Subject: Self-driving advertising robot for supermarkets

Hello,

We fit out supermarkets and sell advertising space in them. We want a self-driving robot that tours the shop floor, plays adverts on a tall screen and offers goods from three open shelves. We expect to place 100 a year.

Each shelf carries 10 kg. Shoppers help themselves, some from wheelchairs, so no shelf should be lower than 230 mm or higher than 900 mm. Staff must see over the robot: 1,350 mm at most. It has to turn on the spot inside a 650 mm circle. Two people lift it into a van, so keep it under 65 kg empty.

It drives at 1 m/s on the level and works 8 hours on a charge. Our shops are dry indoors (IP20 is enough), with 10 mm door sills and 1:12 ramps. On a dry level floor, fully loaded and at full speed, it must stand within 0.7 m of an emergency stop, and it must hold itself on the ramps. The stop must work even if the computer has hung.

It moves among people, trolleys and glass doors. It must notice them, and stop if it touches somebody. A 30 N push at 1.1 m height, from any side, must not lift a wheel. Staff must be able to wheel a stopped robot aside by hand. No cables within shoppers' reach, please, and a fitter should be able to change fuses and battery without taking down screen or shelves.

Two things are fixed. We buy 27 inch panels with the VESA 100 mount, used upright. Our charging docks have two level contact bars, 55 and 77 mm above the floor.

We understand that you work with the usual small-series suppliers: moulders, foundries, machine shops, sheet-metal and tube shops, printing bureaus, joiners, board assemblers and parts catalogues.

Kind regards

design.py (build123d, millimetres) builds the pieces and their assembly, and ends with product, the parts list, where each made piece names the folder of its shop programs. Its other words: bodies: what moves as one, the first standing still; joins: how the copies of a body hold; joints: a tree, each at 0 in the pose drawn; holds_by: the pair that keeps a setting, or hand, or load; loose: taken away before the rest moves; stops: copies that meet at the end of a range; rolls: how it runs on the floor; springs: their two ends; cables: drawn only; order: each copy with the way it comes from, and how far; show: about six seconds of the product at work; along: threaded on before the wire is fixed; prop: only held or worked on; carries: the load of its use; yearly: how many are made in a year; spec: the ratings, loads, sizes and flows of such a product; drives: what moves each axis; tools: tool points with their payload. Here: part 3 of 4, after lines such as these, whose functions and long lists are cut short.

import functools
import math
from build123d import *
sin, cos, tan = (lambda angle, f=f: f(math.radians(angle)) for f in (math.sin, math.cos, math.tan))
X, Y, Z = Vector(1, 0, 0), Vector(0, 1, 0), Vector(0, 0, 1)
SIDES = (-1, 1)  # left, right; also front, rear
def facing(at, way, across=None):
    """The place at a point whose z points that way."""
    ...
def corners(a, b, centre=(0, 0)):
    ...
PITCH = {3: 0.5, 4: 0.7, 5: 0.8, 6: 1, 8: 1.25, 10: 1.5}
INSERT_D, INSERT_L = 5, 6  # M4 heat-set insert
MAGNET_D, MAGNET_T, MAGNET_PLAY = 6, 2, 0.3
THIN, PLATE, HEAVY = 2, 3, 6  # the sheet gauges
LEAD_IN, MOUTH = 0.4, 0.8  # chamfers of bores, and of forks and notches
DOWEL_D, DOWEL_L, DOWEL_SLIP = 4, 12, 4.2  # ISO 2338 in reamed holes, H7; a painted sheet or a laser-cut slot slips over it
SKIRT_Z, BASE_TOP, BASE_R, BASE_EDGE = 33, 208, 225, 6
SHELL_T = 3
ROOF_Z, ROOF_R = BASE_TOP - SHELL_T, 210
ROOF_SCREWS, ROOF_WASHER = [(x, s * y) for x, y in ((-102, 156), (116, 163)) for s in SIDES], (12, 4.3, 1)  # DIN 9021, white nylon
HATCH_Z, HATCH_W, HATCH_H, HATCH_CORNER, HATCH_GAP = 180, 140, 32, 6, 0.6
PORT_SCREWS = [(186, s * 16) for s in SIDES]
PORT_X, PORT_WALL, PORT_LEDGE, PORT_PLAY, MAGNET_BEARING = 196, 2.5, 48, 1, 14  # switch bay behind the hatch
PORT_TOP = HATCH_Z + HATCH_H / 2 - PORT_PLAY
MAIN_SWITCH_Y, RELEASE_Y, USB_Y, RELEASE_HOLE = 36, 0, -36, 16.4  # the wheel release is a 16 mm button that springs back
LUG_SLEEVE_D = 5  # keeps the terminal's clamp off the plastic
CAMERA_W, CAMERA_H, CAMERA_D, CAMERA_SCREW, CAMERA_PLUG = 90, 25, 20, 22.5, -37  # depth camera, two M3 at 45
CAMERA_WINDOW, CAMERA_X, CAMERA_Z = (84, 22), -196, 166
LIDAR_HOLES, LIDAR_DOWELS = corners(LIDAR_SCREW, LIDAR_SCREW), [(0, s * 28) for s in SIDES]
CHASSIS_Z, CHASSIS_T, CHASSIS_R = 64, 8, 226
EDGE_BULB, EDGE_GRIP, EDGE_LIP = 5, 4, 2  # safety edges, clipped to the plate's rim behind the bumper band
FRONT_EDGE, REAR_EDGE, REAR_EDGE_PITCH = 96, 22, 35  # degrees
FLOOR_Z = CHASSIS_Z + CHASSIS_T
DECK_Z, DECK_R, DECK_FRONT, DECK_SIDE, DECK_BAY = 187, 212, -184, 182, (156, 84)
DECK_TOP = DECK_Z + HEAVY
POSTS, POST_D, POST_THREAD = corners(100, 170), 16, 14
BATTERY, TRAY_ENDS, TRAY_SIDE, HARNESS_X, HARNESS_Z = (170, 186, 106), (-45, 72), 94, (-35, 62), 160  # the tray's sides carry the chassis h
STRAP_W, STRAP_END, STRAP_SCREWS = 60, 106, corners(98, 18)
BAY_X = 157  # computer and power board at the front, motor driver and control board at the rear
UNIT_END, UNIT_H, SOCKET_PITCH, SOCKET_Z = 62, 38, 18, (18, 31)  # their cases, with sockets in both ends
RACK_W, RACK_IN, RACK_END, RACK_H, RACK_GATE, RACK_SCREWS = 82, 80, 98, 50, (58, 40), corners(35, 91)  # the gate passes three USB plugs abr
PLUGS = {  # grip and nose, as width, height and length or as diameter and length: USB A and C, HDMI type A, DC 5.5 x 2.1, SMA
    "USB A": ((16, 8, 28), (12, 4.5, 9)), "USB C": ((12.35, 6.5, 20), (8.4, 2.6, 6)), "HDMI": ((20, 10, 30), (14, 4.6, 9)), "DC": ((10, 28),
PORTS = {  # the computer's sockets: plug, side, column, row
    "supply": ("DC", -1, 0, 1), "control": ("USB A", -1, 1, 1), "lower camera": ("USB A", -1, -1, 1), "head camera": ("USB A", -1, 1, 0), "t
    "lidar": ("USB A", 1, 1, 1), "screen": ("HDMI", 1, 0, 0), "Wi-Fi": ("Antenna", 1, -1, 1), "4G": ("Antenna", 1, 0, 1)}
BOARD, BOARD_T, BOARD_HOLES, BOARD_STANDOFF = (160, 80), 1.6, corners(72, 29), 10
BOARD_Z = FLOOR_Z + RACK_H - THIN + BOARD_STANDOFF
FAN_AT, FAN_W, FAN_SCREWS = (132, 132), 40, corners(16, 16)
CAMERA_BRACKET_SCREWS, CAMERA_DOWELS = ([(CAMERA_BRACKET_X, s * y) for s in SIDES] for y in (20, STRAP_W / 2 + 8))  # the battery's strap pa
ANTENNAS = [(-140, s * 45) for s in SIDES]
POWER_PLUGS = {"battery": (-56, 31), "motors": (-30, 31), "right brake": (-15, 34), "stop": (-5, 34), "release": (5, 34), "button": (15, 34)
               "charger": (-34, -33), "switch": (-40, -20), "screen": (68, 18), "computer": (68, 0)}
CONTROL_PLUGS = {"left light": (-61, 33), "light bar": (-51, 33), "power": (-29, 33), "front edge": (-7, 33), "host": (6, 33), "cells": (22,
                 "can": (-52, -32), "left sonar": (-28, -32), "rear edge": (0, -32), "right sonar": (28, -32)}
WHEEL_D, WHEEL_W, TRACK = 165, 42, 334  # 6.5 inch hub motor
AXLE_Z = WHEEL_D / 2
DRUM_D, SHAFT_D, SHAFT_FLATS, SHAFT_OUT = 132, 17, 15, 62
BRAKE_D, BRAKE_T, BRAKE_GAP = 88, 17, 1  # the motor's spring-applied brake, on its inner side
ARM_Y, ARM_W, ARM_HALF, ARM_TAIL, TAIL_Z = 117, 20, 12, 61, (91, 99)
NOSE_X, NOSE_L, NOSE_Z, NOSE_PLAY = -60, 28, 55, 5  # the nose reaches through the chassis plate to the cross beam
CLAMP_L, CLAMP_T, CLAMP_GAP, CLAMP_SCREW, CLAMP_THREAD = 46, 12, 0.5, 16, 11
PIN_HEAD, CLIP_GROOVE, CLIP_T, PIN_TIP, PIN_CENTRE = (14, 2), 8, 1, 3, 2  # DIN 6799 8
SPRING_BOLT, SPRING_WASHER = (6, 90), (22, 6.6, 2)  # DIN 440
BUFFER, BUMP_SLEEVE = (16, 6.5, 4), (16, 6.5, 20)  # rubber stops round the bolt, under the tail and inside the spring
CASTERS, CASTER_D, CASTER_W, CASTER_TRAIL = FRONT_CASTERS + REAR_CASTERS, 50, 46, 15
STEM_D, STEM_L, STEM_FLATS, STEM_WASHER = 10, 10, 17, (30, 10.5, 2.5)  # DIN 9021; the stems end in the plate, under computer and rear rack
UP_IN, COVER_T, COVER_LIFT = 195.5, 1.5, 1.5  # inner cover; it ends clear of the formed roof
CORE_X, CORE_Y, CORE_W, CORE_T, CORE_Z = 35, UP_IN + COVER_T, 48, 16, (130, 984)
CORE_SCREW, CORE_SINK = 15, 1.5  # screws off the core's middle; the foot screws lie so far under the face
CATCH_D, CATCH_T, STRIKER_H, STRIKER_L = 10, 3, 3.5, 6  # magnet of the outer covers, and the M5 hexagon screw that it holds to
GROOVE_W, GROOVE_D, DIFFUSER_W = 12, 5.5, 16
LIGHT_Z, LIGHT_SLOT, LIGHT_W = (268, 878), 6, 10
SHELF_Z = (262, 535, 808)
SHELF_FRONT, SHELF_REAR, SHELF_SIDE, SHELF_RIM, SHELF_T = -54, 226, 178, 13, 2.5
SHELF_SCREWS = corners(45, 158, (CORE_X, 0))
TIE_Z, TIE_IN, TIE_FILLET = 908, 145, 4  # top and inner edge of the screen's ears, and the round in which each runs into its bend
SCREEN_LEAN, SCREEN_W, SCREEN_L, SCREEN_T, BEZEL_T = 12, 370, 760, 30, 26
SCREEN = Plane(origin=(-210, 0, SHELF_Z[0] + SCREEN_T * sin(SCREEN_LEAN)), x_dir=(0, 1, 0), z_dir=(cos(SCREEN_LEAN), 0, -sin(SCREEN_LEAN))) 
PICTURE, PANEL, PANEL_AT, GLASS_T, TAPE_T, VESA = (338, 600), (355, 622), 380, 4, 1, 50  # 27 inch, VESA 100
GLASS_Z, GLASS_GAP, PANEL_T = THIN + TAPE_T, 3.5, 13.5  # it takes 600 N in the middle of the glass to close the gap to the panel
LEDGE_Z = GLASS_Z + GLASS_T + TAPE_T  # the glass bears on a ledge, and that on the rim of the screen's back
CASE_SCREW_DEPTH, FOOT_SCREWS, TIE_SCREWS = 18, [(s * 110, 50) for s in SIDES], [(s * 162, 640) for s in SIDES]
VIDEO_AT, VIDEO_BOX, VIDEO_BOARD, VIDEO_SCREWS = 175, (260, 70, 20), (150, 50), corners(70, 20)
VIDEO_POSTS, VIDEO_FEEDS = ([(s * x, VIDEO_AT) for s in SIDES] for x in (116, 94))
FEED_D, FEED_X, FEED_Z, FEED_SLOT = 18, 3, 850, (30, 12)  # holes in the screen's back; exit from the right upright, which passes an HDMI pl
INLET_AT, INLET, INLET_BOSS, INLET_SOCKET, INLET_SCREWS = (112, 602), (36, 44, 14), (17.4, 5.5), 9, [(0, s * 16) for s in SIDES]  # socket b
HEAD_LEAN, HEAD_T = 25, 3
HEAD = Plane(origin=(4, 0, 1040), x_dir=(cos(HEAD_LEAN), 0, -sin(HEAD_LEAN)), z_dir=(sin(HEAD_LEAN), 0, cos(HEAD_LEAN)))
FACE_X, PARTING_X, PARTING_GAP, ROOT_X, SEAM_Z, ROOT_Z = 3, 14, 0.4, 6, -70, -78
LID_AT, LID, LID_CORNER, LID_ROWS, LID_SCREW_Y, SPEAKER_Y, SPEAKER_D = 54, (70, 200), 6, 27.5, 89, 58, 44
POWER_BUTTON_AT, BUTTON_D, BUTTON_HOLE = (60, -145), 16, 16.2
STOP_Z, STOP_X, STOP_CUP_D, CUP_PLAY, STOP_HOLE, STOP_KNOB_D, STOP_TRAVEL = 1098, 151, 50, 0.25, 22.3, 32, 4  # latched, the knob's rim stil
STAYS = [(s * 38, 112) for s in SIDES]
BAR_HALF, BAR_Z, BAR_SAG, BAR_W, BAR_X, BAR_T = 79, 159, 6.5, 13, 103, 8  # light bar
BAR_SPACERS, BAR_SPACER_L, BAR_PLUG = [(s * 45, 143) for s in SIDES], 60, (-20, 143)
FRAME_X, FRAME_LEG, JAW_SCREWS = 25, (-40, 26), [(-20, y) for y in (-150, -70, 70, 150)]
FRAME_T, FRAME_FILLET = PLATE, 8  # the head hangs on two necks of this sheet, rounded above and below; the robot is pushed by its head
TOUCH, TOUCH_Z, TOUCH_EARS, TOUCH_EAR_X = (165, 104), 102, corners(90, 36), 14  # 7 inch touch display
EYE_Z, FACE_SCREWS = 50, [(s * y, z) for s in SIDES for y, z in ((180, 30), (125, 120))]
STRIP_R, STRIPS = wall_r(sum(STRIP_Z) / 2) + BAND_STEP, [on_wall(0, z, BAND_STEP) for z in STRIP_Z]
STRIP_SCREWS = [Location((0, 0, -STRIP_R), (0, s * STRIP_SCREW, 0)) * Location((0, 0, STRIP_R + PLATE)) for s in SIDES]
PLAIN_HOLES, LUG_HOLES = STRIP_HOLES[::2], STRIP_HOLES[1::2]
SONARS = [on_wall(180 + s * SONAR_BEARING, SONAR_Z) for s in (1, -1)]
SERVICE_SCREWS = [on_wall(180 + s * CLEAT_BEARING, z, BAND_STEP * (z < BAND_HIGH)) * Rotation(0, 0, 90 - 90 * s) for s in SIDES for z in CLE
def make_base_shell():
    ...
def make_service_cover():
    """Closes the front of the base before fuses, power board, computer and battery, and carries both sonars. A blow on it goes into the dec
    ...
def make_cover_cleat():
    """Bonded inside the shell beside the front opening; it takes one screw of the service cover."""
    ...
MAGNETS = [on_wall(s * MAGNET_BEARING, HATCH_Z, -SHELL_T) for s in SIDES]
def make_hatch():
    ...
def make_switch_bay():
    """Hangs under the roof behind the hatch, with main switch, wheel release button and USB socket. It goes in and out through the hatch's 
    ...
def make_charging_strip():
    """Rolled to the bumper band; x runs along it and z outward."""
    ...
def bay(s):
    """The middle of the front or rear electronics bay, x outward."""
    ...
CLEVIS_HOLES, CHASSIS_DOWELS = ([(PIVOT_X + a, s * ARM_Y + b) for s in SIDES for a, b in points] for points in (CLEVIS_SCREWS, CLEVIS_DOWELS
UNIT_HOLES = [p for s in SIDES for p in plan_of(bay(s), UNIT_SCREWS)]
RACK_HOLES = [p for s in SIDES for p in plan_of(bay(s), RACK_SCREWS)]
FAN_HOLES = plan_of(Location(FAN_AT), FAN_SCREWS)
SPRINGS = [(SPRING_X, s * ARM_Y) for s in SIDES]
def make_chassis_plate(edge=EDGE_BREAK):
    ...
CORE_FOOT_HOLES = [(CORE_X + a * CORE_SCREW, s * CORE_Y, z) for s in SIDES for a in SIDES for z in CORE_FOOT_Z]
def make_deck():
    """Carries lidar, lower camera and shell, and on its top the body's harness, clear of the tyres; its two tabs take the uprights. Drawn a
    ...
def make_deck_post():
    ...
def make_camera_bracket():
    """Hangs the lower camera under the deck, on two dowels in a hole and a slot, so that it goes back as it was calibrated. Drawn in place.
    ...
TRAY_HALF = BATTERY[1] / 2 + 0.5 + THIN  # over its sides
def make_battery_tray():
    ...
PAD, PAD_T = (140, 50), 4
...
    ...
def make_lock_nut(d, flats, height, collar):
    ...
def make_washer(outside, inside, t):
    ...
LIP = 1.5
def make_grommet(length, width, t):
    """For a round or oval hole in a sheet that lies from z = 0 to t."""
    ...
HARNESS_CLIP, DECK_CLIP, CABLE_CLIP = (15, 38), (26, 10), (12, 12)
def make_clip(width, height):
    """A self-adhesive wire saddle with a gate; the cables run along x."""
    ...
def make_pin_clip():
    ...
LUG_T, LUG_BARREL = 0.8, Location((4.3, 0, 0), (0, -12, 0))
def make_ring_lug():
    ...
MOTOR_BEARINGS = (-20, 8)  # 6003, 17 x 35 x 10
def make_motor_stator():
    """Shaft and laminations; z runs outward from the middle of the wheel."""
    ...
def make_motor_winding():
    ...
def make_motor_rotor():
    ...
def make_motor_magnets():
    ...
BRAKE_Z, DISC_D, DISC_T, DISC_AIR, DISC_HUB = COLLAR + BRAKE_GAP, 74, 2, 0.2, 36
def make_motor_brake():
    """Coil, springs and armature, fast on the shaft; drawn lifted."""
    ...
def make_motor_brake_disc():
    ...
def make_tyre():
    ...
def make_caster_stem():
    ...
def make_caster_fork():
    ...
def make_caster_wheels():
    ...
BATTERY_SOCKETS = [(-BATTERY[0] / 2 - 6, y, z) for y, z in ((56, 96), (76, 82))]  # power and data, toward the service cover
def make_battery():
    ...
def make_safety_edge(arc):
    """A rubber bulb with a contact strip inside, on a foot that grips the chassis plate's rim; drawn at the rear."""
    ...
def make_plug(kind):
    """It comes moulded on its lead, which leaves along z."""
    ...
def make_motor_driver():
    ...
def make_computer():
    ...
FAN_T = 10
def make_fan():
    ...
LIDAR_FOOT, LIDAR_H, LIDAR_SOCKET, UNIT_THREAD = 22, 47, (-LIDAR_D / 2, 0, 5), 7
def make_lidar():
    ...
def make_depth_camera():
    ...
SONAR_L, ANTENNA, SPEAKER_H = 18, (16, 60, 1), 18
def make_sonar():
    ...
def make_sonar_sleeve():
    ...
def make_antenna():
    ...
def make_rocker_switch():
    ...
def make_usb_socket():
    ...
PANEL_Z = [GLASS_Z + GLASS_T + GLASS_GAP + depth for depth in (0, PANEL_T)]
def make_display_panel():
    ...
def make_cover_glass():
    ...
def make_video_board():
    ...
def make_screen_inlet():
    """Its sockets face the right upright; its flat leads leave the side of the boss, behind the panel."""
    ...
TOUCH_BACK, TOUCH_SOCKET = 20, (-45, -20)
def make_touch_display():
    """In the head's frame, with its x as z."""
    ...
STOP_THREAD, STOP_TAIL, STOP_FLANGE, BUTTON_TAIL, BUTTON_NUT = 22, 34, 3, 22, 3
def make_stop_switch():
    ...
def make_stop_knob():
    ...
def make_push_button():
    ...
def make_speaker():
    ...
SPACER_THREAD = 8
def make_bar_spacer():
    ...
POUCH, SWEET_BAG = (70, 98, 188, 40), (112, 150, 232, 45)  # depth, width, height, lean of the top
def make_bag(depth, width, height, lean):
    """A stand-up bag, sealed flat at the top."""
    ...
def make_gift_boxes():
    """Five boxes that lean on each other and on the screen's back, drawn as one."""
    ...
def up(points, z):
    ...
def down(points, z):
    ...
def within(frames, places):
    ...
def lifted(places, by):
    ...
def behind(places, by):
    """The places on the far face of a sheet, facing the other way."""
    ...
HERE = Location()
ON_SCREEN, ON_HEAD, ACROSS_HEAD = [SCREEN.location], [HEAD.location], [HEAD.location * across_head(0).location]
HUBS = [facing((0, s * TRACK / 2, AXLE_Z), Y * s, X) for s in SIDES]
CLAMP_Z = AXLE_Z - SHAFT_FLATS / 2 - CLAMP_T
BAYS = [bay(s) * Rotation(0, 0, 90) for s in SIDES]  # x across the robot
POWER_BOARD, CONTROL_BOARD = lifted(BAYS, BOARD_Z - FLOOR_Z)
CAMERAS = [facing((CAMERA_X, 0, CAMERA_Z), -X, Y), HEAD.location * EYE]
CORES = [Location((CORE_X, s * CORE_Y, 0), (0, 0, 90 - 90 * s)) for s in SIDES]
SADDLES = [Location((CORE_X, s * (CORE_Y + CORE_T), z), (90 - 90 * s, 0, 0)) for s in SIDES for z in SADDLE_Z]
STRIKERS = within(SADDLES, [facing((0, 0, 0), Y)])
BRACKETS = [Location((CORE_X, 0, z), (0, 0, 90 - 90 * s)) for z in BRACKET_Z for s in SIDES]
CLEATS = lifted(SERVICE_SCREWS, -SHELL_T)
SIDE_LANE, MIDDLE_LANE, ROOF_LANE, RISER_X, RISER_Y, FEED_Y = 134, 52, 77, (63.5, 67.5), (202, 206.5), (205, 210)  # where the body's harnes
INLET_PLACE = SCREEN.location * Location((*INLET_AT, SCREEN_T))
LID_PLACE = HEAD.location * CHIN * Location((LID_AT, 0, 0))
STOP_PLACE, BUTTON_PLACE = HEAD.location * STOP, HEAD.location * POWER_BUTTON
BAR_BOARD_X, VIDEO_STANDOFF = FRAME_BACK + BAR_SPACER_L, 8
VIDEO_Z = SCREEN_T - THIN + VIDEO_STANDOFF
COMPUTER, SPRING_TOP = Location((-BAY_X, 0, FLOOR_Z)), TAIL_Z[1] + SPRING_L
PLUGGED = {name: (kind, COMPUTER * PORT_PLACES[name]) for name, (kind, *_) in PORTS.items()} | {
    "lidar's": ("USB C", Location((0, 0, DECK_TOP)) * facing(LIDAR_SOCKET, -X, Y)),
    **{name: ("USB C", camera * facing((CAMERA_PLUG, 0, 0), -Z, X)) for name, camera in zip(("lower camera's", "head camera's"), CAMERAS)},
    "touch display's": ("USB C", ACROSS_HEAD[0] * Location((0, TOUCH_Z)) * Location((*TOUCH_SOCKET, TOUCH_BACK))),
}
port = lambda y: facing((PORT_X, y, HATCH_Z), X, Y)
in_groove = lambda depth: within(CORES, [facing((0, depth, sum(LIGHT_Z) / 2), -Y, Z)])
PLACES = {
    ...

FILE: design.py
    "Shaft clamp": up([(0, s * ARM_Y) for s in SIDES], CLAMP_Z),
    **dict.fromkeys(("Motor stator", "Motor winding", "Motor rotor", "Motor magnets", "Motor brake", "Motor brake disc", "Tyre"), HUBS),
    **dict.fromkeys(("Motor bearing inner ring", "Motor bearing outer ring"), within(HUBS, [Location((0, 0, z)) for z in MOTOR_BEARINGS])),
    "Spring bolt": down(SPRINGS, CHASSIS_Z),
    "Buffer": up(SPRINGS, FLOOR_Z),
    **dict.fromkeys(("Spring guide", "Wheel spring"), up(SPRINGS, TAIL_Z[1])),
    "Bump sleeve": down(SPRINGS, SPRING_TOP),
    "Spring washer": up(SPRINGS, SPRING_TOP),
    "Spring nut": up(SPRINGS, SPRING_TOP + SPRING_WASHER[2]),
    **{f"{kind} plug": [place for sort, place in PLUGGED.values() if sort == kind] for kind in PLUGS},
    "Rear safety edge": [Location((0, 0, CHASSIS_Z), (0, 0, k * REAR_EDGE_PITCH)) for k in (-1, 0, 1)],
    "Chassis dowel": up(CHASSIS_DOWELS, CHASSIS_Z),
    "Deck dowel": up(LIDAR_DOWELS, DECK_Z) + up(CAMERA_DOWELS, DECK_Z - PLATE - LEAD_IN),
    "Core dowel": within(CORES, core_rows(DOWEL_Z, DOWEL_L - COVER_T - PLATE - LEAD_IN, -Y)),
    "Board rack": BAYS,
    "Board standoff": within(BAYS, up(BOARD_HOLES, RACK_H - THIN)),
    "Deck post": up(POSTS, FLOOR_Z),
    "Roof standoff": up(ROOF_SCREWS, DECK_Z),
    "Roof washer": up(ROOF_SCREWS, BASE_TOP),
    "Button nut": [BUTTON_PLACE * Location((0, 0, -HEAD_T - BUTTON_NUT)), port(RELEASE_Y) * Location((0, 0, -PORT_WALL - BUTTON_NUT))],
    "Depth camera": CAMERAS,
    "Cover cleat": CLEATS,
    "Bay spacer": up(PORT_SCREWS, PORT_TOP),
    "Insert": up(PORT_SCREWS, PORT_TOP) + within(ACROSS_HEAD, down(STAYS, FRAME_BACK)) + CLEATS,
    "Magnet": lifted(MAGNETS, -MAGNET_T) + MAGNETS,
    "Charging strip": STRIPS,
    "Lug sleeve": LUG_HOLES,
    "Ring lug": behind(LUG_HOLES, SHELL_T),
    "Strip nut": behind(LUG_HOLES, SHELL_T + LUG_T) + behind(PLAIN_HOLES, SHELL_T),
    "Antenna": up(ANTENNAS, ROOF_Z),
    "Sonar sleeve": SONARS,
    "Sonar": SONARS,
    "Upright core": CORES,
    "Cover saddle": SADDLES,
    "Cover striker": STRIKERS,
    "Cover magnet": lifted(STRIKERS, STRIKER_H),
    "Harness clip": [facing((x, s * TRAY_HALF, HARNESS_Z), Y * s, X) for s in SIDES for x in HARNESS_X],
    "Deck clip": up([(x, s * y) for s in SIDES for x, y in ((-45, SIDE_LANE), (0, MIDDLE_LANE))], DECK_TOP) + [facing((s * 60, ROOF_LANE, ROOF_Z), -Z, X) for s in SIDES],
    "Cable clip": [facing((CORE_X + a * CORE_W / 2, s * sum(ys) / 2, z), X * a, Z) for s, a, ys in ((-1, 1, RISER_Y), (1, 1, RISER_Y), (1, -1, FEED_Y)) for z in (330, 760)],
    "Glass tape": within(ON_SCREEN, [Location((0, PANEL_AT, z)) for z in (THIN, GLASS_Z + GLASS_T)]),
    "Grommet": within(ON_SCREEN, up(VIDEO_FEEDS, SCREEN_T - THIN)),
    "Light strip": in_groove(GROOVE_D),
    "Light diffuser": in_groove(THIN),
    "Shelf bracket": BRACKETS,
    "Shelf": [Location((0, 0, z)) for z in SHELF_Z],

    "Shelf nut": within(BRACKETS, down(BRACKET_NUTS, -PLATE)),
    "Screen nut": within(ON_SCREEN, down(FOOT_SCREWS + TIE_SCREWS, SCREEN_T - THIN)),
    "Strap nut": up(STRAP_SCREWS, FLOOR_Z + 2 * THIN),
    "Case nut": within(ON_SCREEN, behind(case_screws(BACK_INSET), THIN)),
    "Jaw nut": within(ON_HEAD, behind(JAW_NUTS, FRAME_T)),
    "Speaker nut": within([LID_PLACE], up(SPEAKER_HOLES, HEAD_T + THIN)),
    "Video standoff": within(ON_SCREEN, up(VIDEO_HOLES, SCREEN_T - THIN)),
    "Cover standoff": within(ON_SCREEN, up(VIDEO_POSTS, SCREEN_T - THIN)),
    "Face standoff": within(ACROSS_HEAD, down(FACE_SCREWS, FRAME_BACK)),
    "Touch standoff": within(ACROSS_HEAD, down(TOUCH_HOLES, FRAME_BACK)),
    "Bar spacer": within(ACROSS_HEAD, up(BAR_SPACERS, FRAME_BACK)),
    "Sweet bag": up(corners(74, 76, (88, 0)), SHELF_Z[0] + SHELF_T),
    "Gift boxes": up([(200, 0)], SHELF_Z[1] + SHELF_T - 0.5),
    "Pouch": up([(x, k * pitch) for x, pitch in ((92, 100), (178, 108)) for k in (-1, 0, 1)], SHELF_Z[2] + SHELF_T),
    "Lid ledge": [LID_PLACE * Location((0, s * LEDGE_Y, HEAD_T), (0, 0, 90 - 90 * s)) for s in SIDES],
    "Speaker": within([LID_PLACE], up([(0, s * SPEAKER_Y) for s in SIDES], HEAD_T)),
}

# All screws carry a locking patch (DIN 267-28). Those of the shaft clamps are drawn to 6 N m, those of the cross beam to 10.
SCREWS = {  # standard, diameter, length, places
    "Clevis screw": ("ISO4762", 5, 16, down(CLEVIS_HOLES, CHASSIS_Z)),
    "Clamp screw": ("ISO4762", 6, 20, down([(a * CLAMP_SCREW, s * ARM_Y) for s in SIDES for a in SIDES], CLAMP_Z)),
    "Beam screw": ("ISO4762", 6, 20, down(BEAM_HOLES, BEAM_Z)),
    "Post screw": ("ISO4762", 8, 16, down(POSTS, CHASSIS_Z) + up(POSTS, DECK_TOP)),
    "Strap screw": ("ISO4762", 5, 16, down(STRAP_SCREWS, CHASSIS_Z)),
    "Unit screw": ("ISO4762", 4, 8, up(UNIT_HOLES, FLOOR_Z + PLATE)),
    "Rack screw": ("ISO4762", 4, 8, up(RACK_HOLES, FLOOR_Z + THIN)),
    "Board screw": ("ISO7380", 3, 8, within([POWER_BOARD, CONTROL_BOARD], up(BOARD_HOLES, BOARD_T))),
    "Fan screw": ("ISO4762", 3, 16, up(FAN_HOLES, FLOOR_Z + FAN_T)),
    "Lidar screw": ("ISO10642", 3, 12, down(LIDAR_HOLES, DECK_Z)),
    "Camera bracket screw": ("ISO7380", 4, 8, down(CAMERA_BRACKET_SCREWS, DECK_Z - PLATE)),
    "Sensor screw": ("ISO4762", 3, 8, [c * facing((s * CAMERA_SCREW, 0, -t), -Z) for c, t in zip(CAMERAS, (PLATE, FRAME_T)) for s in SIDES]),
    "Core screw": ("ISO10642", 5, 20, [facing((x, y + math.copysign(CORE_T - CORE_SINK, y), z), (0, y, 0)) for x, y, z in CORE_FOOT_HOLES]),
    "Roof screw": ("ISO7380", 4, 12, up(ROOF_SCREWS, BASE_TOP + ROOF_WASHER[2])),
    "Bay screw": ("ISO7380", 4, 20, up(PORT_SCREWS, BASE_TOP)),
    "Service screw": ("ISO10642", 4, 8, SERVICE_SCREWS),
    "Strip screw": ("ISO10642", 3, 10, within(STRIPS, STRIP_SCREWS)),
    "Bracket screw": ("ISO4762", 5, 12, [facing((CORE_X + a * CORE_SCREW, s * (UP_IN - PLATE), z), -Y * s) for z in FIXING_Z for s in SIDES for a in SIDES]),
    "Foot screw": ("ISO7380", 5, 12, up(SHELF_SCREWS, SHELF_Z[0] + SHELF_T)),
    "Shelf screw": ("ISO7380", 5, 8, [place for z in SHELF_Z[1:] for place in up(SHELF_SCREWS, z + SHELF_T)]),
    "Inlet screw": ("ISO7380", 3, 8, within(ON_SCREEN, down(INLET_HOLES, SCREEN_T - THIN))),
    "Screen screw": ("ISO7380", 5, 8, within(ON_SCREEN, up(FOOT_SCREWS + TIE_SCREWS, SCREEN_T + PLATE))),
    "Panel screw": ("ISO7380", 4, 8, within(ON_SCREEN, up(VESA_HOLES, SCREEN_T))),
    "Case screw": ("ISO7380", 4, 8, within(ON_SCREEN, case_screws(0))),
    "Video screw": ("ISO7380", 3, 8, within(ON_SCREEN, up(VIDEO_HOLES, VIDEO_Z + BOARD_T) + up(VIDEO_POSTS, SCREEN_T + VIDEO_BOX[2]))),
    "Frame screw": ("ISO7380", 5, 12, within(ON_HEAD, FRAME_HOLES)),
    "Jaw screw": ("ISO7380", 4, 12, within(ON_HEAD, JAW_HOLES)),
    "Head screw": ("ISO7380", 4, 8, within(ACROSS_HEAD, down(STAYS, FRAME_X)) + within(ON_HEAD, FACE_HOLES)),
    "Spacer screw": ("ISO7380", 3, 8, within(ACROSS_HEAD, down(BAR_SPACERS, FRAME_X) + up(BAR_SPACERS, BAR_BOARD_X + BOARD_T))),
    "Touch screw": ("ISO7380", 3, 8, within(ACROSS_HEAD, down(TOUCH_HOLES, TOUCH_EAR_X - THIN))),
    "Speaker screw": ("ISO10642", 3, 8, within([LID_PLACE], down(SPEAKER_HOLES, 0))),
    "Lid screw": ("ISO10642", 3, 6, within([LID_PLACE], down(LID_HOLES, 0))),
}
PLACES |= {name: screw[3] for name, screw in SCREWS.items()}


def copies(name, piece):
    return [place * piece for place in PLACES[name]]


def screws(name):
    return copies(name, make_screw(*SCREWS[name][:3]))


if __name__ == "__main__":
    assembly = Compound(children=[
        Location((0, 0, CHASSIS_Z)) * make_chassis_plate(),  # Chassis plate-1
        *copies("Chassis dowel", make_dowel()),  # Chassis dowel
        Location((0, 0, CHASSIS_Z), (0, 0, 180)) * make_safety_edge(FRONT_EDGE),  # Front safety edge-1
        *copies("Rear safety edge", make_safety_edge(REAR_EDGE)),  # Rear safety edge
        *copies("Caster stem", make_caster_stem()),  # Caster stem
        *copies("Caster washer", make_washer(*STEM_WASHER)),  # Caster washer
        *copies("Caster fork", make_caster_fork()),  # Caster fork
        *copies("Caster wheels", make_caster_wheels()),  # Caster wheels
        *copies("Pivot clevis", make_pivot_clevis()),  # Pivot clevis
        *copies("Swing arm", make_swing_arm()),  # Swing arm
        *copies("Pivot bush", make_pivot_bush()),  # Pivot bush
        *copies("Pivot pin", make_pivot_pin()),  # Pivot pin
        *copies("Pin clip", make_pin_clip()),  # Pin clip
        *copies("Shaft clamp", make_shaft_clamp()),  # Shaft clamp
        *copies("Motor stator", make_motor_stator()),  # Motor stator
        *copies("Motor winding", make_motor_winding()),  # Motor winding
        *copies("Motor bearing inner ring", ring(22.8, SHAFT_D, 0, 10)),  # Motor bearing inner ring
        *copies("Motor bearing outer ring", ring(35, 22.9, 0, 10)),  # Motor bearing outer ring
        *copies("Motor rotor", make_motor_rotor()),  # Motor rotor
        *copies("Motor magnets", make_motor_magnets()),  # Motor magnets
        *copies("Tyre", make_tyre()),  # Tyre
        *copies("Motor brake", make_motor_brake()),  # Motor brake
        *copies("Motor brake disc", make_motor_brake_disc()),  # Motor brake disc
        Location((NOSE_X, 0, BEAM_Z)) * make_cross_beam(),  # Cross beam-1
        *copies("Spring bolt", make_hexagon_bolt(*SPRING_BOLT, 10, 4)),  # Spring bolt
        *copies("Buffer", make_washer(*BUFFER)),  # Buffer
        *copies("Spring guide", make_spring_guide()),  # Spring guide
        *copies("Wheel spring", make_wheel_spring()),  # Wheel spring
        *copies("Bump sleeve", make_washer(*BUMP_SLEEVE)),  # Bump sleeve
        *copies("Spring washer", make_washer(*SPRING_WASHER)),  # Spring washer
        *copies("Spring nut", make_lock_nut(SPRING_BOLT[0], 10, 5.2, 7)),  # Spring nut
        Location((0, 0, FLOOR_Z)) * make_battery_tray(),  # Battery tray-1
        Location((0, 0, FLOOR_Z + THIN)) * make_battery(),  # Battery-1
        Location((0, 0, FLOOR_Z + THIN + STRAP_H - PAD_T)) * make_battery_pad(),  # Battery pad-1
        Location((0, 0, FLOOR_Z + THIN)) * make_battery_strap(),  # Battery strap-1
        bay(1) * make_motor_driver(),  # Motor driver-1
        COMPUTER * make_computer(),  # Computer-1
        *copies("USB A plug", make_plug("USB A")),  # USB A plug
        *copies("USB C plug", make_plug("USB C")),  # USB C plug
        *copies("HDMI plug", make_plug("HDMI")),  # HDMI plug
        *copies("DC plug", make_plug("DC")),  # DC plug
        *copies("Antenna plug", make_plug("Antenna")),  # Antenna plug
        *copies("Board rack", make_board_rack()),  # Board rack
        *copies("Board standoff", make_standoff(3, BOARD_STANDOFF)),  # Board standoff
        POWER_BOARD * make_power_board(),  # Power board-1
        CONTROL_BOARD * make_control_board(),  # Control board-1
        Location((*FAN_AT, FLOOR_Z)) * make_fan(),  # Fan-1
        *copies("Deck post", make_deck_post()),  # Deck post
        HERE * make_deck(),  # Deck-1
        *copies("Roof standoff", make_standoff(4, ROOF_Z - DECK_Z)),  # Roof standoff
        *copies("Deck dowel", make_dowel()),  # Deck dowel
        HERE * make_camera_bracket(),  # Camera bracket-1
        Location((0, 0, DECK_TOP)) * make_lidar(),  # Lidar-1
        *copies("Depth camera", make_depth_camera()),  # Depth camera
        HERE * make_base_shell(),  # Base shell-1
        *copies("Roof washer", make_washer(*ROOF_WASHER)),  # Roof washer
        HERE * make_service_cover(),  # Service cover-1
        *copies("Cover cleat", make_cover_cleat()),  # Cover cleat
        *copies("Bay spacer", ring(12, 4.2, 0, ROOF_Z - PORT_TOP)),  # Bay spacer
        HERE * make_switch_bay(),  # Switch bay-1
        HERE * make_hatch(),  # Hatch-1
        *copies("Insert", ring(INSERT_D, 4, -INSERT_L, 0)),  # Insert
        *copies("Magnet", make_magnet(MAGNET_D, MAGNET_T)),  # Magnet
        port(MAIN_SWITCH_Y) * make_rocker_switch(),  # Main switch-1
        port(RELEASE_Y) * make_push_button(),  # Wheel release switch-1
        port(USB_Y) * make_usb_socket(),  # USB socket-1
        *copies("Charging strip", make_charging_strip()),  # Charging strip
        *copies("Lug sleeve", ring(LUG_SLEEVE_D, 3.2, -SHELL_T, 0)),  # Lug sleeve
        *copies("Ring lug", make_ring_lug()),  # Ring lug
        *copies("Strip nut", make_nut(3, 5.5, 2.4)),  # Strip nut
        *copies("Antenna", make_antenna()),  # Antenna
        *copies("Sonar sleeve", make_sonar_sleeve()),  # Sonar sleeve
        *copies("Sonar", make_sonar()),  # Sonar
        *copies("Upright core", make_upright_core()),  # Upright core
        *copies("Core dowel", make_dowel()),  # Core dowel
        *copies("Cover saddle", make_cover_saddle()),  # Cover saddle
        *copies("Cover striker", make_hexagon_bolt(5, STRIKER_L, 8, STRIKER_H)),  # Cover striker
        *copies("Cover magnet", make_magnet(CATCH_D, CATCH_T)),  # Cover magnet
        *copies("Harness clip", make_clip(*HARNESS_CLIP)),  # Harness clip
        *copies("Deck clip", make_clip(*DECK_CLIP)),  # Deck clip
        *copies("Cable clip", make_clip(*CABLE_CLIP)),  # Cable clip
        *copies("Grommet", make_grommet(FEED_D, FEED_D, THIN)),  # Grommet
        facing((FEED_X, UP_IN, FEED_Z), Y, Z) * make_grommet(*FEED_SLOT, COVER_T),  # Oval grommet-1
        *copies("Light strip", make_light_strip()),  # Light strip
        *copies("Light diffuser", make_light_diffuser()),  # Light diffuser
        HERE * make_left_inner_cover(),  # Left inner cover-1
        HERE * make_right_inner_cover(),  # Right inner cover-1
        HERE * make_left_outer_cover(),  # Left outer cover-1
        HERE * make_right_outer_cover(),  # Right outer cover-1
        Location((0, 0, SHELF_Z[0])) * make_screen_foot(),  # Screen foot-1
        Location((0, 0, TIE_Z)) * make_left_screen_ear(),  # Left screen ear-1
        Location((0, 0, TIE_Z)) * make_right_screen_ear(),  # Right screen ear-1
        *copies("Shelf bracket", make_shelf_bracket()),  # Shelf bracket
        *copies("Shelf", make_shelf()),  # Shelf
        *copies("Shelf nut", make_clinch_nut(5)),  # Shelf nut
        *copies("Screen nut", make_clinch_nut(5)),  # Screen nut
        *copies("Strap nut", make_clinch_nut(5)),  # Strap nut
        *copies("Case nut", make_clinch_nut(4)),  # Case nut
        *copies("Jaw nut", make_clinch_nut(4)),  # Jaw nut
        SCREEN.location * make_screen_back(),  # Screen back-1
        SCREEN.location * make_screen_bezel(),  # Screen bezel-1
        *copies("Glass tape", make_glass_tape()),  # Glass tape
        SCREEN.location * Location((0, PANEL_AT, GLASS_Z)) * make_cover_glass(),  # Cover glass-1
        SCREEN.location * Location((0, 0, LEDGE_Z)) * make_glass_ledge(),  # Glass ledge-1
        SCREEN.location * make_display_panel(),  # Display panel-1
        INLET_PLACE * make_screen_inlet(),  # Screen inlet-1
        *copies("Video standoff", make_standoff(3, VIDEO_STANDOFF)),  # Video standoff
        *copies("Cover standoff", make_standoff(3, VIDEO_BOX[2])),  # Cover standoff
        SCREEN.location * Location((0, VIDEO_AT, VIDEO_Z)) * make_video_board(),  # Video board-1
        SCREEN.location * Location((0, VIDEO_AT, SCREEN_T)) * make_video_cover(),  # Video cover-1
        HEAD.location * make_head_frame(),  # Head frame-1
        *copies("Face standoff", make_standoff(4, FRAME_BACK - FACE_X - HEAD_T)),  # Face standoff
        *copies("Touch standoff", make_standoff(3, FRAME_BACK - TOUCH_EAR_X)),  # Touch standoff
        *copies("Bar spacer", make_bar_spacer()),  # Bar spacer
        ACROSS_HEAD[0] * Location((0, 0, BAR_BOARD_X)) * make_light_bar_board(),  # Light bar board-1
        ACROSS_HEAD[0] * Location((0, 0, BAR_X - BAR_T)) * make_light_bar_lens(),  # Light bar lens-1
        ACROSS_HEAD[0] * Location((0, TOUCH_Z, 0)) * make_touch_display(),  # Touch display-1
        HEAD.location * make_head_shell(),  # Head shell-1
        HEAD.location * make_face_cap(),  # Face cap-1
        HEAD.location * make_stop_cup(),  # Stop cup-1
        STOP_PLACE * make_stop_switch(),  # Stop switch-1
        STOP_PLACE * make_stop_knob(),  # Stop knob-1
        STOP_PLACE * Location((0, 0, -HEAD_T - 5)) * make_nut(STOP_THREAD, 26, 5),  # Stop nut-1
        BUTTON_PLACE * make_push_button(),  # Power button-1
        *copies("Button nut", make_nut(BUTTON_D, 19, BUTTON_NUT)),  # Button nut
        *copies("Lid ledge", make_lid_ledge()),  # Lid ledge
        LID_PLACE * make_head_lid(),  # Head lid-1
        *copies("Speaker", make_speaker()),  # Speaker
        *copies("Speaker nut", make_nut(3, 5.5, 2.4)),  # Speaker nut
        *copies("Sweet bag", make_bag(*SWEET_BAG)),  # Sweet bag
        *copies("Gift boxes", make_gift_boxes()),  # Gift boxes
        *copies("Pouch", make_bag(*POUCH)),  # Pouch
        *screws("Clevis screw"),  # Clevis screw
        *screws("Clamp screw"),  # Clamp screw
        *screws("Beam screw"),  # Beam screw
        *screws("Post screw"),  # Post screw
        *screws("Strap screw"),  # Strap screw
        *screws("Unit screw"),  # Unit screw
        *screws("Rack screw"),  # Rack screw
        *screws("Board screw"),  # Board screw
        *screws("Fan screw"),  # Fan screw
        *screws("Lidar screw"),  # Lidar screw
        *screws("Camera bracket screw"),  # Camera bracket screw
        *screws("Sensor screw"),  # Sensor screw
        *screws("Core screw"),  # Core screw
        *screws("Roof screw"),  # Roof screw
        *screws("Bay screw"),  # Bay screw
        *screws("Service screw"),  # Service screw
        *screws("Strip screw"),  # Strip screw
        *screws("Bracket screw"),  # Bracket screw
        *screws("Foot screw"),  # Foot screw
        *screws("Shelf screw"),  # Shelf screw
        *screws("Inlet screw"),  # Inlet screw
        *screws("Screen screw"),  # Screen screw
        *screws("Panel screw"),  # Panel screw
        *screws("Case screw"),  # Case screw
        *screws("Video screw"),  # Video screw
        *screws("Frame screw"),  # Frame screw
        *screws("Jaw screw"),  # Jaw screw
        *screws("Head screw"),  # Head screw
        *screws("Spacer screw"),  # Spacer screw
        *screws("Touch screw"),  # Touch screw
        *screws("Speaker screw"),  # Speaker screw
        *screws("Lid screw"),  # Lid screw
    ])


# ================================================================ the product
def named(name, *numbers):
    return [f"{name}-{k}" for k in numbers or range(1, len(PLACES.get(name, [HERE])) + 1)]


def made(name, material, finish):
    return {name: {"folder": name.lower().replace(" ", "_"), "material": material, "finish": finish}}


def bought(name, what, finish=None, grams=None, threads=None):
    given = {"bought": what, "finish": finish, "grams": grams, "threads": threads}
    return {name: {key: value for key, value in given.items() if value}}


def thread(male, d, pitch, start, end):
    return {"male": male, "d": d, "pitch": pitch, "from": start, "to": end}


def tapped(d, points, start, end):
    return [thread(False, d, PITCH[d], (x, y, start), (x, y, end)) for x, y in points]


def put(name, way, travel, *numbers):
    return {"put": [name] if name.startswith("@") else named(name, *numbers), "from": way, "travel": travel}


def fit(name, *numbers, way=1, travel=40):
    """Steps that bring copies in along their own axes, those of one direction together."""
    steps = {}
    for copy in named(name, *numbers):
        axis = Plane(PLACES[name][int(copy.split("-")[1]) - 1]).z_dir * way
        steps.setdefault(tuple(round(v, 5) + 0 for v in axis), []).append(copy)
    return [{"put": group, "from": axis, "travel": travel} for axis, group in steps.items()]


def first(name, *numbers):
    return {"put": named(name, *numbers)}


def whole(parts, way, travel):
    return {"put": parts, "from": way, "travel": travel}


def at(place, *point):
    return (place * Location(point)).position


def lead(d, *way, sprung=False):
    """A cable along straight runs, each corner rounded to a little over three diameters. Its first run may ride on the axle."""
    way = [Vector(p) for p in way]
    runs = [(b - a).normalized() for a, b in zip(way, way[1:])]
    through = [["frame", way[0], runs[0]]]
    for corner, before, after in zip(way[1:], runs, runs[1:]):
        setback = 3.3 * d * tan(before.get_angle(after) / 2)
        through += [["frame", corner - before * setback, before], ["frame", corner + after * setback, after]]
    for point in through[:2] if sprung else ():
        point[0] = "axle"
    return {"d": d, "finish": "black rubber", "through": through + [["frame", way[-1], runs[-1]]]}


def plug(name, height, pin=(0, 0)):
    """A plug on one of the two boards, or one of its pins, and the point above it at that height."""
    board, plugs = (POWER_BOARD, POWER_PLUGS) if name in POWER_PLUGS else (CONTROL_BOARD, CONTROL_PLUGS)
    return [at(board * Location(pin), *plugs[name], z) for z in (BOARD_T, height - BOARD_Z)]


def terminal(side, column, row, out, rise):
    """A terminal block of the driver, and the way out through the rack and up to a height."""
    x, z = BAY_X + column * SOCKET_PITCH, FLOOR_Z + SOCKET_Z[row]
    return [(x, side * (UNIT_END + 4), z), (x, side * out, z), (x, side * out, rise)]


def tail(name, run):
    """The end of a plug's grip, and a point so far behind it."""
    kind, place = PLUGGED[name]
    return [at(place, 0, 0, PLUGS[kind][0][-1] + z) for z in (0, run)]


def socket(name, rise):
    """From a plug in the computer out and up to a height; the lower row's leads rise outside the upper row's."""
    start, corner = tail(name, (22, 14)[PORTS[name][3]])
    return [start, corner, (corner.X, corner.Y, rise)]


def plugs(*names):
    """The copies of those plugs."""
    return [f"{kind} plug-{PLACES[f'{kind} plug'].index(place) + 1}" for kind, place in map(PLUGGED.get, names)]


def beside(y, z):
    """From front to rear through the saddles beside the battery."""
    return [(s * 94, y, z) for s in SIDES]


def over_deck(y, z, x):
    """Out of the deck's front window, and along its top to an upright's foot."""
    return [(-110, math.copysign(abs(y) - 36, y), z), (-70, y, z), (x, y, z)]


def on_rim(bearing, r, z):
    return (r * cos(bearing), r * sin(bearing), z)


def riser(x, y, low, high):
    return [(x, y, low), (x, y, high)]


WHITE, BLACK, GREY = "#f3f3f1", "#141416", "#3a3c40"
STEEL, SHEET = "mild steel S235", "aluminium 5052-H32"
HUB_MOTOR = "hub motor 6.5 inch, brushless, 24 V 150 W, with Hall sensors, 4096 count encoder and spring-applied brake 6 N m 24 V 12 W"
CASTER = f"twin-wheel swivel caster {CASTER_D} mm, ball race, stem M{STEM_D} x {STEM_L}, 40 kg"
SAFETY_EDGE = "safety edge 12 high with clip foot for 8 mm plate, switching at 20 N, {:.0f} long"
STOP_BUTTON = "emergency stop button 22 mm, latching at 22 N, twist to release, two normally closed contacts, 24 V 3 A"
PUSH_BUTTON = ("momentary push button 16 mm, 36 V 1 A", "#55585c paint", 12, [thread(True, BUTTON_D, 1, (0, 0, 0), (0, 0, -12))])
GOODS = {"Sweet bag": ("bag of sweets, 1 kg", "#4a1626 plastic", 1000), "Gift boxes": ("five boxes of chocolates", "#cdd340 paint", 1500), "Pouch": ("pouch of truffles, 250 g", "#e4e4e6 plastic", 250)}
SIDE_NAMES = {"left": 1, "right": 2}
pair, four, eight = (lambda k, n=n: range(n * k - n + 1, n * k + 1) for n in (2, 4, 8))  # the numbers of the k-th set of copies
stator_parts = lambda k: named("Motor stator", k) + named("Motor winding", k) + named("Motor brake", k) + named("Motor bearing inner ring", *pair(k))
rotor_parts = lambda k: named("Motor rotor", k) + named("Motor magnets", k) + named("Motor brake disc", k) + named("Tyre", k) + named("Motor bearing outer ring", *pair(k))
caster_parts = lambda k: [f"Caster {part}-{k}" for part in ("stem", "fork", "wheels")]
on_screen, in_head = functools.partial(at, SCREEN.location), functools.partial(at, HEAD.location)
HEAD_X, LID_IN = HEAD.x_dir, Plane(LID_PLACE).z_dir
INSIDE = (PANEL_Z[1] + SCREEN_T - THIN - LIP) / 2  # the room for cables behind the panel
UNDER, OVER, LOW, HIGH = HARNESS_Z - 5, HARNESS_Z + 4, DECK_TOP + 3, DECK_TOP + 7  # the layers of the two harnesses
BRAKE_Y, BRAKE_TOP = TRACK / 2 + BRAKE_Z + BRAKE_T / 2, AXLE_Z + BRAKE_D / 2 - 1
LIP_R, LIP_Z = CHASSIS_R - EDGE_GRIP / 2, FLOOR_Z + EDGE_LIP
POWER_SOCKET, DATA_SOCKET = (Vector(point) + Z * (FLOOR_Z + THIN) for point in BATTERY_SOCKETS)

# Supply rails
#   25.6 V, 30 A at the battery's protection board -> 2 x 4 mm2 -> power board. The protection board counts the charge, and reports it
#     and the cells' temperature on CAN. The dock charges at 29.2 V 6 A through the strips, 2 x 1.5 mm2, an ideal diode, which keeps the
#     strips dead off the dock, and a 10 A fuse.
#   25.6 V motors, 20 A fuse -> relay -> 2 x 2.5 mm2 -> driver (16 A at peak torque, 15 A in each motor) -> each hub motor's lead
#     (3 x 1.5 mm2, Hall sensors, encoder). The driver is first charged for 0.5 s through a 0.14 A resettable fuse, a transistor and
#     47 ohm 7 W; if its voltage hasn't risen by then, the relay stays open. With relay and transistor off, the driver has no supply.
#   25.6 V, 7.5 A fuse -> 2 x 1 mm2 -> main switch -> latch. The power button sets the latch; the control board holds it, and drops it
#     when the button is held or the battery is low. Behind it, three converters: 12 V screen, computer and control, 3 A each.
#   25.6 V stop loop: main switch -> 2 A resettable fuse -> the stop button's first contact, the only feed of relay coil, precharge, brakes
#     and wheel release, so that the motors are cut off and the brakes close at once; its second contact inhibits the driver. The control
#     board sees that the driver's voltage has fallen, and closes the relay again only after a reset on the touch display. Loaded, at a
#     friction of 0.5, the robot stands after 0.55 m from 1 m/s, and down 1:12, where it keeps to 0.5 m/s, after 0.6 m.
#   Brakes, 0.5 A to lift each and half that to hold. They close whenever power fails, and hold the loaded robot on 6 degrees whichever way
#     it faces. The wheel release lifts them only while it is pressed, and keeps relay and precharge off. The control board senses it and
#     sounds the buzzer; on a level floor it keeps them lifted for 20 s more, for pushing.
#   Control board (3.3 V, 5 V): CAN to driver and battery, USB to the computer; inputs for sonars, safety edges (8.2 kohm at their ends),
#     power button, and the voltages of battery, strips, driver, stop loop and wheel release; switches for the fan, the light bar and both
#     light strips.
#   Computer: USB (5 V) to lidar, both depth cameras, touch display (which drives the speakers) and service socket; HDMI; antennas.
# The leads end in keyed plugs, and those that go to the body have a loop of 250 mm in their bay; the loops, and the plugs on boards,
# battery and screen, aren't drawn
CABLES = [
    # the chassis harness, in the battery tray's saddles
    *[lead(4.5, POWER_SOCKET - Y * pin, *plug("battery", POWER_SOCKET.Z, (pin, 0))[::-1]) for pin in (-3.6, 3.6)],
    lead(3, DATA_SOCKET, DATA_SOCKET - X * 12, (DATA_SOCKET.X - 12, 108, DATA_SOCKET.Z), beside(108, DATA_SOCKET.Z)[1], *plug("cells", DATA_SOCKET.Z)[::-1]),
    *[lead(3.6, *plug("motors", HARNESS_Z, (k * 3.6, 0)), *beside(102 - 2 * k, HARNESS_Z), *terminal(1, -1 - k / 5, 0, 102 - 2 * k, HARNESS_Z)[::-1]) for k in SIDES],
    *[lead(7, *riser(8, s * BRAKE_Y, BRAKE_TOP, HARNESS_Z), (130, s * 115, HARNESS_Z), *terminal(s, 1, 0, 102, HARNESS_Z)[::-1], sprung=True) for s in SIDES],
    *[lead(3, *riser(-8, s * BRAKE_Y, BRAKE_TOP, OVER), beside(s * 112, OVER)[0], *plug(f"{side} brake", OVER)[::-1], sprung=True) for s, side in zip(SIDES, SIDE_NAMES)],
    lead(6, *plug("control", HARNESS_Z), *beside(-101, HARNESS_Z), *plug("power", HARNESS_Z)[::-1]),
    lead(4, *plug("computer", HARNESS_Z), *socket("supply", HARNESS_Z)[::-1]),
    lead(3, *plug("can", 151), *terminal(-1, 0, 1, 90, 151)[::-1]),
    lead(3, *plug("host", OVER), *beside(-107, OVER)[::-1], *socket("control", OVER)[::-1]),
    lead(2, *plug("fan", 151), *riser(FAN_AT[0] - 32, FAN_AT[1], 151, FLOOR_Z + 5), (FAN_AT[0] - FAN_W / 2, FAN_AT[1], FLOOR_Z + 5)),
    *[lead(2, at(sonar, 0, 0, -SONAR_L), at(sonar, 0, 0, -28), (-180, s * 124, UNDER), beside(s * 124, UNDER)[1], *plug(f"{side} sonar", UNDER)[::-1]) for s, sonar, side in zip(SIDES, SONARS, SIDE_NAMES)],
    lead(2, on_rim(178 + FRONT_EDGE / 2, LIP_R, LIP_Z), on_rim(178 + FRONT_EDGE / 2, 205, UNDER - 6), *beside(-108, UNDER), *plug("front edge", UNDER)[::-1]),
    lead(2, on_rim(-REAR_EDGE_PITCH, LIP_R, LIP_Z), on_rim(-REAR_EDGE_PITCH, 210, 160), *plug("rear edge", 160)[::-1]),
    *[lead(2, on_rim(s * a, LIP_R, LIP_Z), on_rim(s * a, 218, 90), on_rim(s * b, 218, 90), on_rim(s * b, LIP_R, LIP_Z)) for s in SIDES for a, b in [(REAR_EDGE / 2 - 1, REAR_EDGE_PITCH - REAR_EDGE / 2 + 3)]],
    # the switch bay's leads on the deck; the strips' under the roof, to a plug behind the service cover
    *[lead(d, at(port(y), pin, 0, -depth), (140, y + pin, HATCH_Z), (112, lane, LOW), (-95, lane, LOW), *end[::-1]) for d, y, pin, depth, lane, end in (
        *[(2.5, MAIN_SWITCH_Y, 2 * k, 17, MIDDLE_LANE - 6 + 2 * k, [*plug("switch", 170, (-2 * k, 0)), (-135, 40 + 2 * k, 170)]) for k in SIDES],
        (3, RELEASE_Y, 0, BUTTON_TAIL, 6 - MIDDLE_LANE, plug("release", 178)),
        (3, USB_Y, 0, 17, -MIDDLE_LANE, socket("service", 172)),
    )],
    *[lead(3, at(lug, 7, 0, 1.8), at(lug, run, 0, 1.8), *riser(200, ROOF_LANE + 2 * k, 125, ROOF_Z - 3), (-150, ROOF_LANE + 2 * k, ROOF_Z - 3), *plug("charger", ROOF_Z - 3, (0, -2.5 * k))[::-1])
      for lug, run, k in zip(within(PLACES["Ring lug"], [LUG_BARREL]), (23, 18), (1, -1))],
    # sensors, antennas and light strips
    lead(3, *tail("lidar's", 45), *socket("lidar", 180)[::-1]),
    lead(3, *tail("lower camera's", 12), *socket("lower camera", CAMERA_Z)[::-1]),
    *[lead(1.5, *riser(x, y + 25, ROOF_Z - 1, 180), *socket(name, 180)[::-1]) for name, (x, y) in zip(("Wi-Fi", "4G"), ANTENNAS)],
    *[lead(2, *riser(CORE_X, s * 200.5, LIGHT_Z[0], ROOF_Z - 1.8), (CORE_X, s * 115, ROOF_Z - 1.8), *plug(f"{side} light", LOW)[::-1]) for s, side in zip(SIDES, SIDE_NAMES)],
    # up the right upright: the stop button's two loops behind the core, the screen's supply and video before it
    *[lead(3, *source, *riser(x, RISER_Y[0], HIGH, 1040), (x, 40, 1040), (x + 6, k * 3, STOP_Z), at(STOP_PLACE, k * 3, 0, -STOP_TAIL)) for k, x, source in (
        (-1, RISER_X[0], [*plug("stop", 174), *over_deck(SIDE_LANE - 8, HIGH, RISER_X[0])]),
        (1, RISER_X[1], [*terminal(1, 0, 1, 90, 166), (110, 90, HIGH), (RISER_X[1], SIDE_LANE, HIGH)]),
    )],
    *[lead(4, *source, *over_deck(SIDE_LANE + 3 + 3 * k, z, FEED_X), *riser(FEED_X, y, z, FEED_Z + k * 5), (FEED_X, 178, FEED_Z + k * 5), *[at(INLET_PLACE, INLET[0] / 2 + out, k * INLET_SOCKET, INLET[2] / 2) for out in (42, 0)])
      for k, y, z, source in ((-1, FEED_Y[0], HIGH, plug("screen", 180)), (1, FEED_Y[1], LOW, socket("screen", 170)))],
    # inside the screen: the inlet's two flat leads, and the panel's
    *[lead(d, on_screen(x, INLET_AT[1] - INLET_BOSS[0] / 2 * cos(30), INSIDE), on_screen(x, row, INSIDE), on_screen(VIDEO_FEEDS[1][0] + 3, row, INSIDE), on_screen(VIDEO_FEEDS[1][0] - 5, row, VIDEO_Z + 4), on_screen(VIDEO_BOARD[0] / 2, row, VIDEO_Z + 4))
      for d, k in ((1.2, -1), (0.5, 1)) for x, row in [(INLET_AT[0] + k * INLET_BOSS[0] / 2 * sin(30), VIDEO_AT - k * 3)]],
    lead(1, on_screen(-VIDEO_BOARD[0] / 2, VIDEO_AT, VIDEO_Z + 4), on_screen(*VIDEO_FEEDS[0], VIDEO_Z + 4), on_screen(*VIDEO_FEEDS[0], PANEL_Z[1])),
    # up the left upright: camera, touch display, light bar and power button
    *[lead(d, *source, *riser(RISER_X[i], -RISER_Y[k], (HIGH, LOW)[k], top), *end) for d, i, k, top, source, end in (
        (4, 0, 0, 1060, [*socket("head camera", 160), *over_deck(-SIDE_LANE, HIGH, RISER_X[0])], tail("head camera's", 15)[::-1]),
        (4, 0, 1, 1066, [*socket("touch", 172), *over_deck(-SIDE_LANE - 6, LOW, RISER_X[0])], [in_head(54, -120, TOUCH_Z + TOUCH_SOCKET[1]), *tail("touch display's", 14)[::-1]]),
        (3, 1, 1, 1064, [*plug("light bar", LOW), (RISER_X[1], -150, LOW)], [in_head(60, -120, 100), in_head(60, *BAR_PLUG), in_head(BAR_BOARD_X, *BAR_PLUG)]),
        (3, 1, 0, 1050, [*plug("button", 174), *over_deck(8 - SIDE_LANE, HIGH, RISER_X[1])], [at(BUTTON_PLACE, 0, 0, -38), at(BUTTON_PLACE, 0, 0, -BUTTON_TAIL)]),
    )],
    *[lead(2, in_head(TOUCH_BACK, s * 25, 82), in_head(45, s * 25, 82), at(speaker, 0, 0, SPEAKER_H + 14), at(speaker, 0, 0, SPEAKER_H)) for s, speaker in zip(SIDES, PLACES["Speaker"])],
]

# Service. Front cover: fuses, sonars, camera, power board, computer, and behind them the battery, which slides out with its strap. Hatch:
# switches and USB. From below: hub motors and casters. Outer covers: the uprights' cables. The screen unplugs at its inlet. The
# four lower post screws free the whole body from the chassis, for driver, control board, springs and swing arms; no lead of the
# chassis is clipped to it. The light strips are bonded in, and are changed with shelves and screen off.
product = {
    "name": "Shop robot",
    "yearly": 100,
    "pieces": {
        **made("Chassis plate", STEEL, f"{GREY} paint"),
        **made("Deck", STEEL, f"{GREY} paint"),
        **made("Deck post", "free-cutting steel 11SMnPb30", "zinc steel"),
        **made("Pivot clevis", STEEL, "zinc steel"),
        **made("Swing arm", STEEL, "zinc steel"),
        **made("Shaft clamp", STEEL, "zinc steel"),
        **made("Pivot bush", "acetal (POM)", "white plastic"),
        **made("Pivot pin", "stainless steel 303", "stainless steel"),
        **made("Battery tray", STEEL, f"{GREY} paint"),
        **made("Battery strap", STEEL, f"{GREY} paint"),
        **made("Battery pad", "foam", "black rubber"),
        **made("Board rack", STEEL, "zinc steel"),
        **made("Power board", "FR4", "green plastic"),
        **made("Control board", "FR4", "green plastic"),
        **made("Camera bracket", STEEL, "zinc steel"),
        **made("Base shell", "ABS", f"{WHITE} plastic"),
        **made("Service cover", "PA12", f"{WHITE} paint"),
        **made("Cover cleat", "PA12", f"{WHITE} plastic"),
        **made("Switch bay", "PA12", f"{GREY} plastic"),
        **made("Hatch", "PA12", f"{WHITE} paint"),
        **made("Charging strip", "brass C260", "nickel"),
        **made("Upright core", "aluminium 6063-T6", "aluminium"),
        **made("Cover saddle", "PA12", f"{WHITE} plastic"),
        **made("Light strip", "FR4", "white plastic"),
        **made("Light diffuser", "acrylic", "#3f7dff plastic"),
        **made("Left inner cover", STEEL, f"{WHITE} paint"),
        **made("Right inner cover", STEEL, f"{WHITE} paint"),
        **made("Left outer cover", "ABS", f"{WHITE} plastic"),
        **made("Right outer cover", "ABS", f"{WHITE} plastic"),
        **made("Screen foot", STEEL, f"{BLACK} paint"),
        **made("Left screen ear", STEEL, f"{BLACK} paint"),
        **made("Right screen ear", STEEL, f"{BLACK} paint"),
        **made("Shelf bracket", STEEL, f"{BLACK} paint"),
        **made("Shelf", SHEET, f"{BLACK} paint"),
        **made("Screen back", SHEET, f"{BLACK} paint"),
        **made("Screen bezel", SHEET, f"{BLACK} paint"),
        **made("Video cover", SHEET, f"{BLACK} paint"),
        **made("Glass tape", "foam", "black rubber"),
        **made("Head frame", STEEL, "zinc steel"),
        **made("Head shell", "ABS", f"{WHITE} plastic"),
        **made("Face cap", "ABS", f"{WHITE} plastic"),
        **made("Head lid", "ABS", f"{WHITE} plastic"),
        **made("Lid ledge", SHEET, "aluminium"),
        **made("Stop cup", "PA12", f"{WHITE} paint"),
        **made("Light bar board", "FR4", "white plastic"),
        **made("Light bar lens", "acrylic", "#8fd4ff plastic"),
        **made("Cross beam", STEEL, "zinc steel"),
        **made("Spring guide", "acetal (POM)", "white plastic"),
        **made("Wheel spring", "spring steel", "zinc steel"),
        **made("Glass ledge", SHEET, f"{BLACK} paint"),
        **bought("Motor stator", HUB_MOTOR, "steel", 1200),
        **bought("Motor winding", HUB_MOTOR, "copper", 420),
        **bought("Motor bearing inner ring", HUB_MOTOR, "steel", 14),
        **bought("Motor bearing outer ring", HUB_MOTOR, "steel", 26),
        **bought("Motor rotor", HUB_MOTOR, f"{GREY} paint", 750),
        **bought("Motor magnets", HUB_MOTOR, "nickel", 190),
        **bought("Tyre", HUB_MOTOR, "black rubber", 380),
        **bought("Motor brake", HUB_MOTOR, "zinc steel", 640),
        **bought("Motor brake disc", HUB_MOTOR, "steel", 45),
        **bought("Caster stem", CASTER, "zinc steel", 30, [thread(True, STEM_D, PITCH[STEM_D], (0, 0, 0), (0, 0, STEM_L))]),
        **bought("Caster fork", CASTER, "#6f7175 plastic", 35),
        **bought("Caster wheels", CASTER, "#77787a plastic", 80),
        **bought("Battery", "lithium iron phosphate battery 25.6 V 30 Ah, with protection board, thermistor and charge gauge on CAN", "#2d5fa8 plastic", 6000),
        **bought("Motor driver", "two-channel hub motor driver 24 V, 2 x 15 A peak, CAN, stop input", "black aluminium", 450),
        **bought("Computer", "fanless ARM computer 12 V 15 W, Wi-Fi and 4G", "aluminium", 520),
        **bought("Fan", "fan 40 x 10, 12 V 1 W", "black plastic", 15),
        **bought("Lidar", "lidar 360 degrees, 25 m, USB 5 V 2 W", "black plastic", 190, tapped(3, LIDAR_HOLES, 0, UNIT_THREAD)),
        **bought("Depth camera", "depth camera, USB 5 V 2 W", "black plastic", 75, tapped(3, [(s * CAMERA_SCREW, 0) for s in SIDES], 0, UNIT_THREAD)),
        **bought("Front safety edge", SAFETY_EDGE.format(math.radians(FRONT_EDGE) * CHASSIS_R), "black rubber", 25),
        **bought("Rear safety edge", SAFETY_EDGE.format(math.radians(REAR_EDGE) * CHASSIS_R), "black rubber", 6),
        **bought("Sonar", "ultrasonic sensor 20 mm, 5 V 0.1 W", "black plastic", 12),
        **bought("Sonar sleeve", "rubber grommet 20 x 24", "black rubber", 2),
        **bought("Antenna", "self-adhesive antenna, Wi-Fi and 4G", "black plastic", 2),
        **bought("Main switch", "SWITCH rocker"),
        **bought("Wheel release switch", *PUSH_BUTTON),
        **bought("USB socket", "snap-in panel socket USB A", "black plastic", 8),
        **bought("Lug sleeve", f"brass spacer 3.2 x {LUG_SLEEVE_D} x {SHELL_T}", "brass", 0.3),
        **bought("Bay spacer", f"nylon spacer 4.2 x 12 x {ROOF_Z - PORT_TOP:g}", "white plastic", 1),
        **bought("Harness clip", "self-adhesive wire saddle {} x {}".format(*HARNESS_CLIP), "white plastic", 1),
        **bought("Deck clip", "self-adhesive wire saddle {} x {}".format(*DECK_CLIP), "white plastic", 1),
        **bought("Cable clip", "self-adhesive wire saddle {} x {}".format(*CABLE_CLIP), "white plastic", 0.5),
        **bought("Grommet", f"rubber grommet for a hole of {FEED_D} in 2 mm sheet", "black rubber", 1),
        **bought("Oval grommet", "slit rubber grommet for a slot of {} x {} in 1.5 mm sheet".format(*FEED_SLOT), "black rubber", 1),
        **bought("Ring lug", "ring terminal M3, 1.5 mm2", "tin", 1),
        **bought("Display panel", "27 inch LCD module 12 V 28 W, VESA 100", "#10141c plastic", 3100, tapped(4, VESA_HOLES, SCREEN_T - THIN, SCREEN_T - THIN - UNIT_THREAD - 1)),
        **bought("Cover glass", "toughened glass {} x {} x {}".format(*GLASS, GLASS_T), "clear", 2280),
        **bought("Screen inlet", "socket box, HDMI and DC 12 V 5 A, with flat leads", "black plastic", 35, tapped(3, INLET_SCREWS, 0, UNIT_THREAD)),
        **bought("Video board", "HDMI display driver board 12 V 2 W", "green plastic", 70),
        **bought("Touch display", "7 inch touch display with sound output, USB 5 V 3 W", "#10141c plastic", 260),
        **bought("Speaker", "loudspeaker 44 mm, 4 ohm 3 W", "black plastic", 35),
        **bought("Stop switch", STOP_BUTTON, "black plastic", 28, [thread(True, STOP_THREAD, 1, (0, 0, 0), (0, 0, -16))]),
        **bought("Stop knob", STOP_BUTTON, "#c4122b plastic", 8),
        **bought("Stop nut", "panel nut M22x1", "black plastic", 3, [thread(False, STOP_THREAD, 1, (0, 0, 0), (0, 0, 5))]),
        **bought("Power button", *PUSH_BUTTON),
        **bought("Button nut", "panel nut M16x1", "nickel", 3, [thread(False, BUTTON_D, 1, (0, 0, 0), (0, 0, BUTTON_NUT))]),
        **bought("Bar spacer", f"hexagon spacer M3 x {BAR_SPACER_L}, tapped at both ends", "nickel", 12, tapped(3, [(0, 0)], 0, SPACER_THREAD) + tapped(3, [(0, 0)], BAR_SPACER_L, BAR_SPACER_L - SPACER_THREAD)),
        **{name: {"bought": what, "finish": finish, "grams": grams, "prop": True} for name, (what, finish, grams) in GOODS.items()},
        **bought("Pin clip", f"DIN6799 {CLIP_GROOVE}"),
        **bought("Buffer", "rubber washer {} x {} x {}".format(*BUFFER), "black rubber", 1),
        **bought("Bump sleeve", "rubber spring DIN 9835 {} x {} x {}".format(*BUMP_SLEEVE), "black rubber", 4),
        **bought("Spring bolt", "ISO4017 M{}x{}".format(*SPRING_BOLT), "zinc steel"),
        **bought("Spring nut", f"ISO7040 M{SPRING_BOLT[0]}", "zinc steel"),
        **bought("Spring washer", "steel washer DIN 440 {} x {} x {}".format(*SPRING_WASHER), "zinc steel", 5),
        **bought("Caster washer", "steel washer DIN 9021 {} x {} x {}".format(*STEM_WASHER), "zinc steel", 12),
        **bought("Roof washer", "nylon washer DIN 9021 {} x {} x {}".format(*ROOF_WASHER), f"{WHITE} plastic", 0.1),
        **{f"{kind} plug": {"bought": f"{kind} plug, moulded on its lead", "finish": "black plastic", "grams": 5} for kind in PLUGS},
        **bought("Magnet", f"MAGNET {MAGNET_D}x{MAGNET_T}"),
        **bought("Insert", f"INSERT M4x{INSERT_L}"),
        **bought("Cover magnet", f"MAGNET {CATCH_D}x{CATCH_T}"),
        **bought("Cover striker", f"ISO4017 M5x{STRIKER_L}", "zinc steel"),
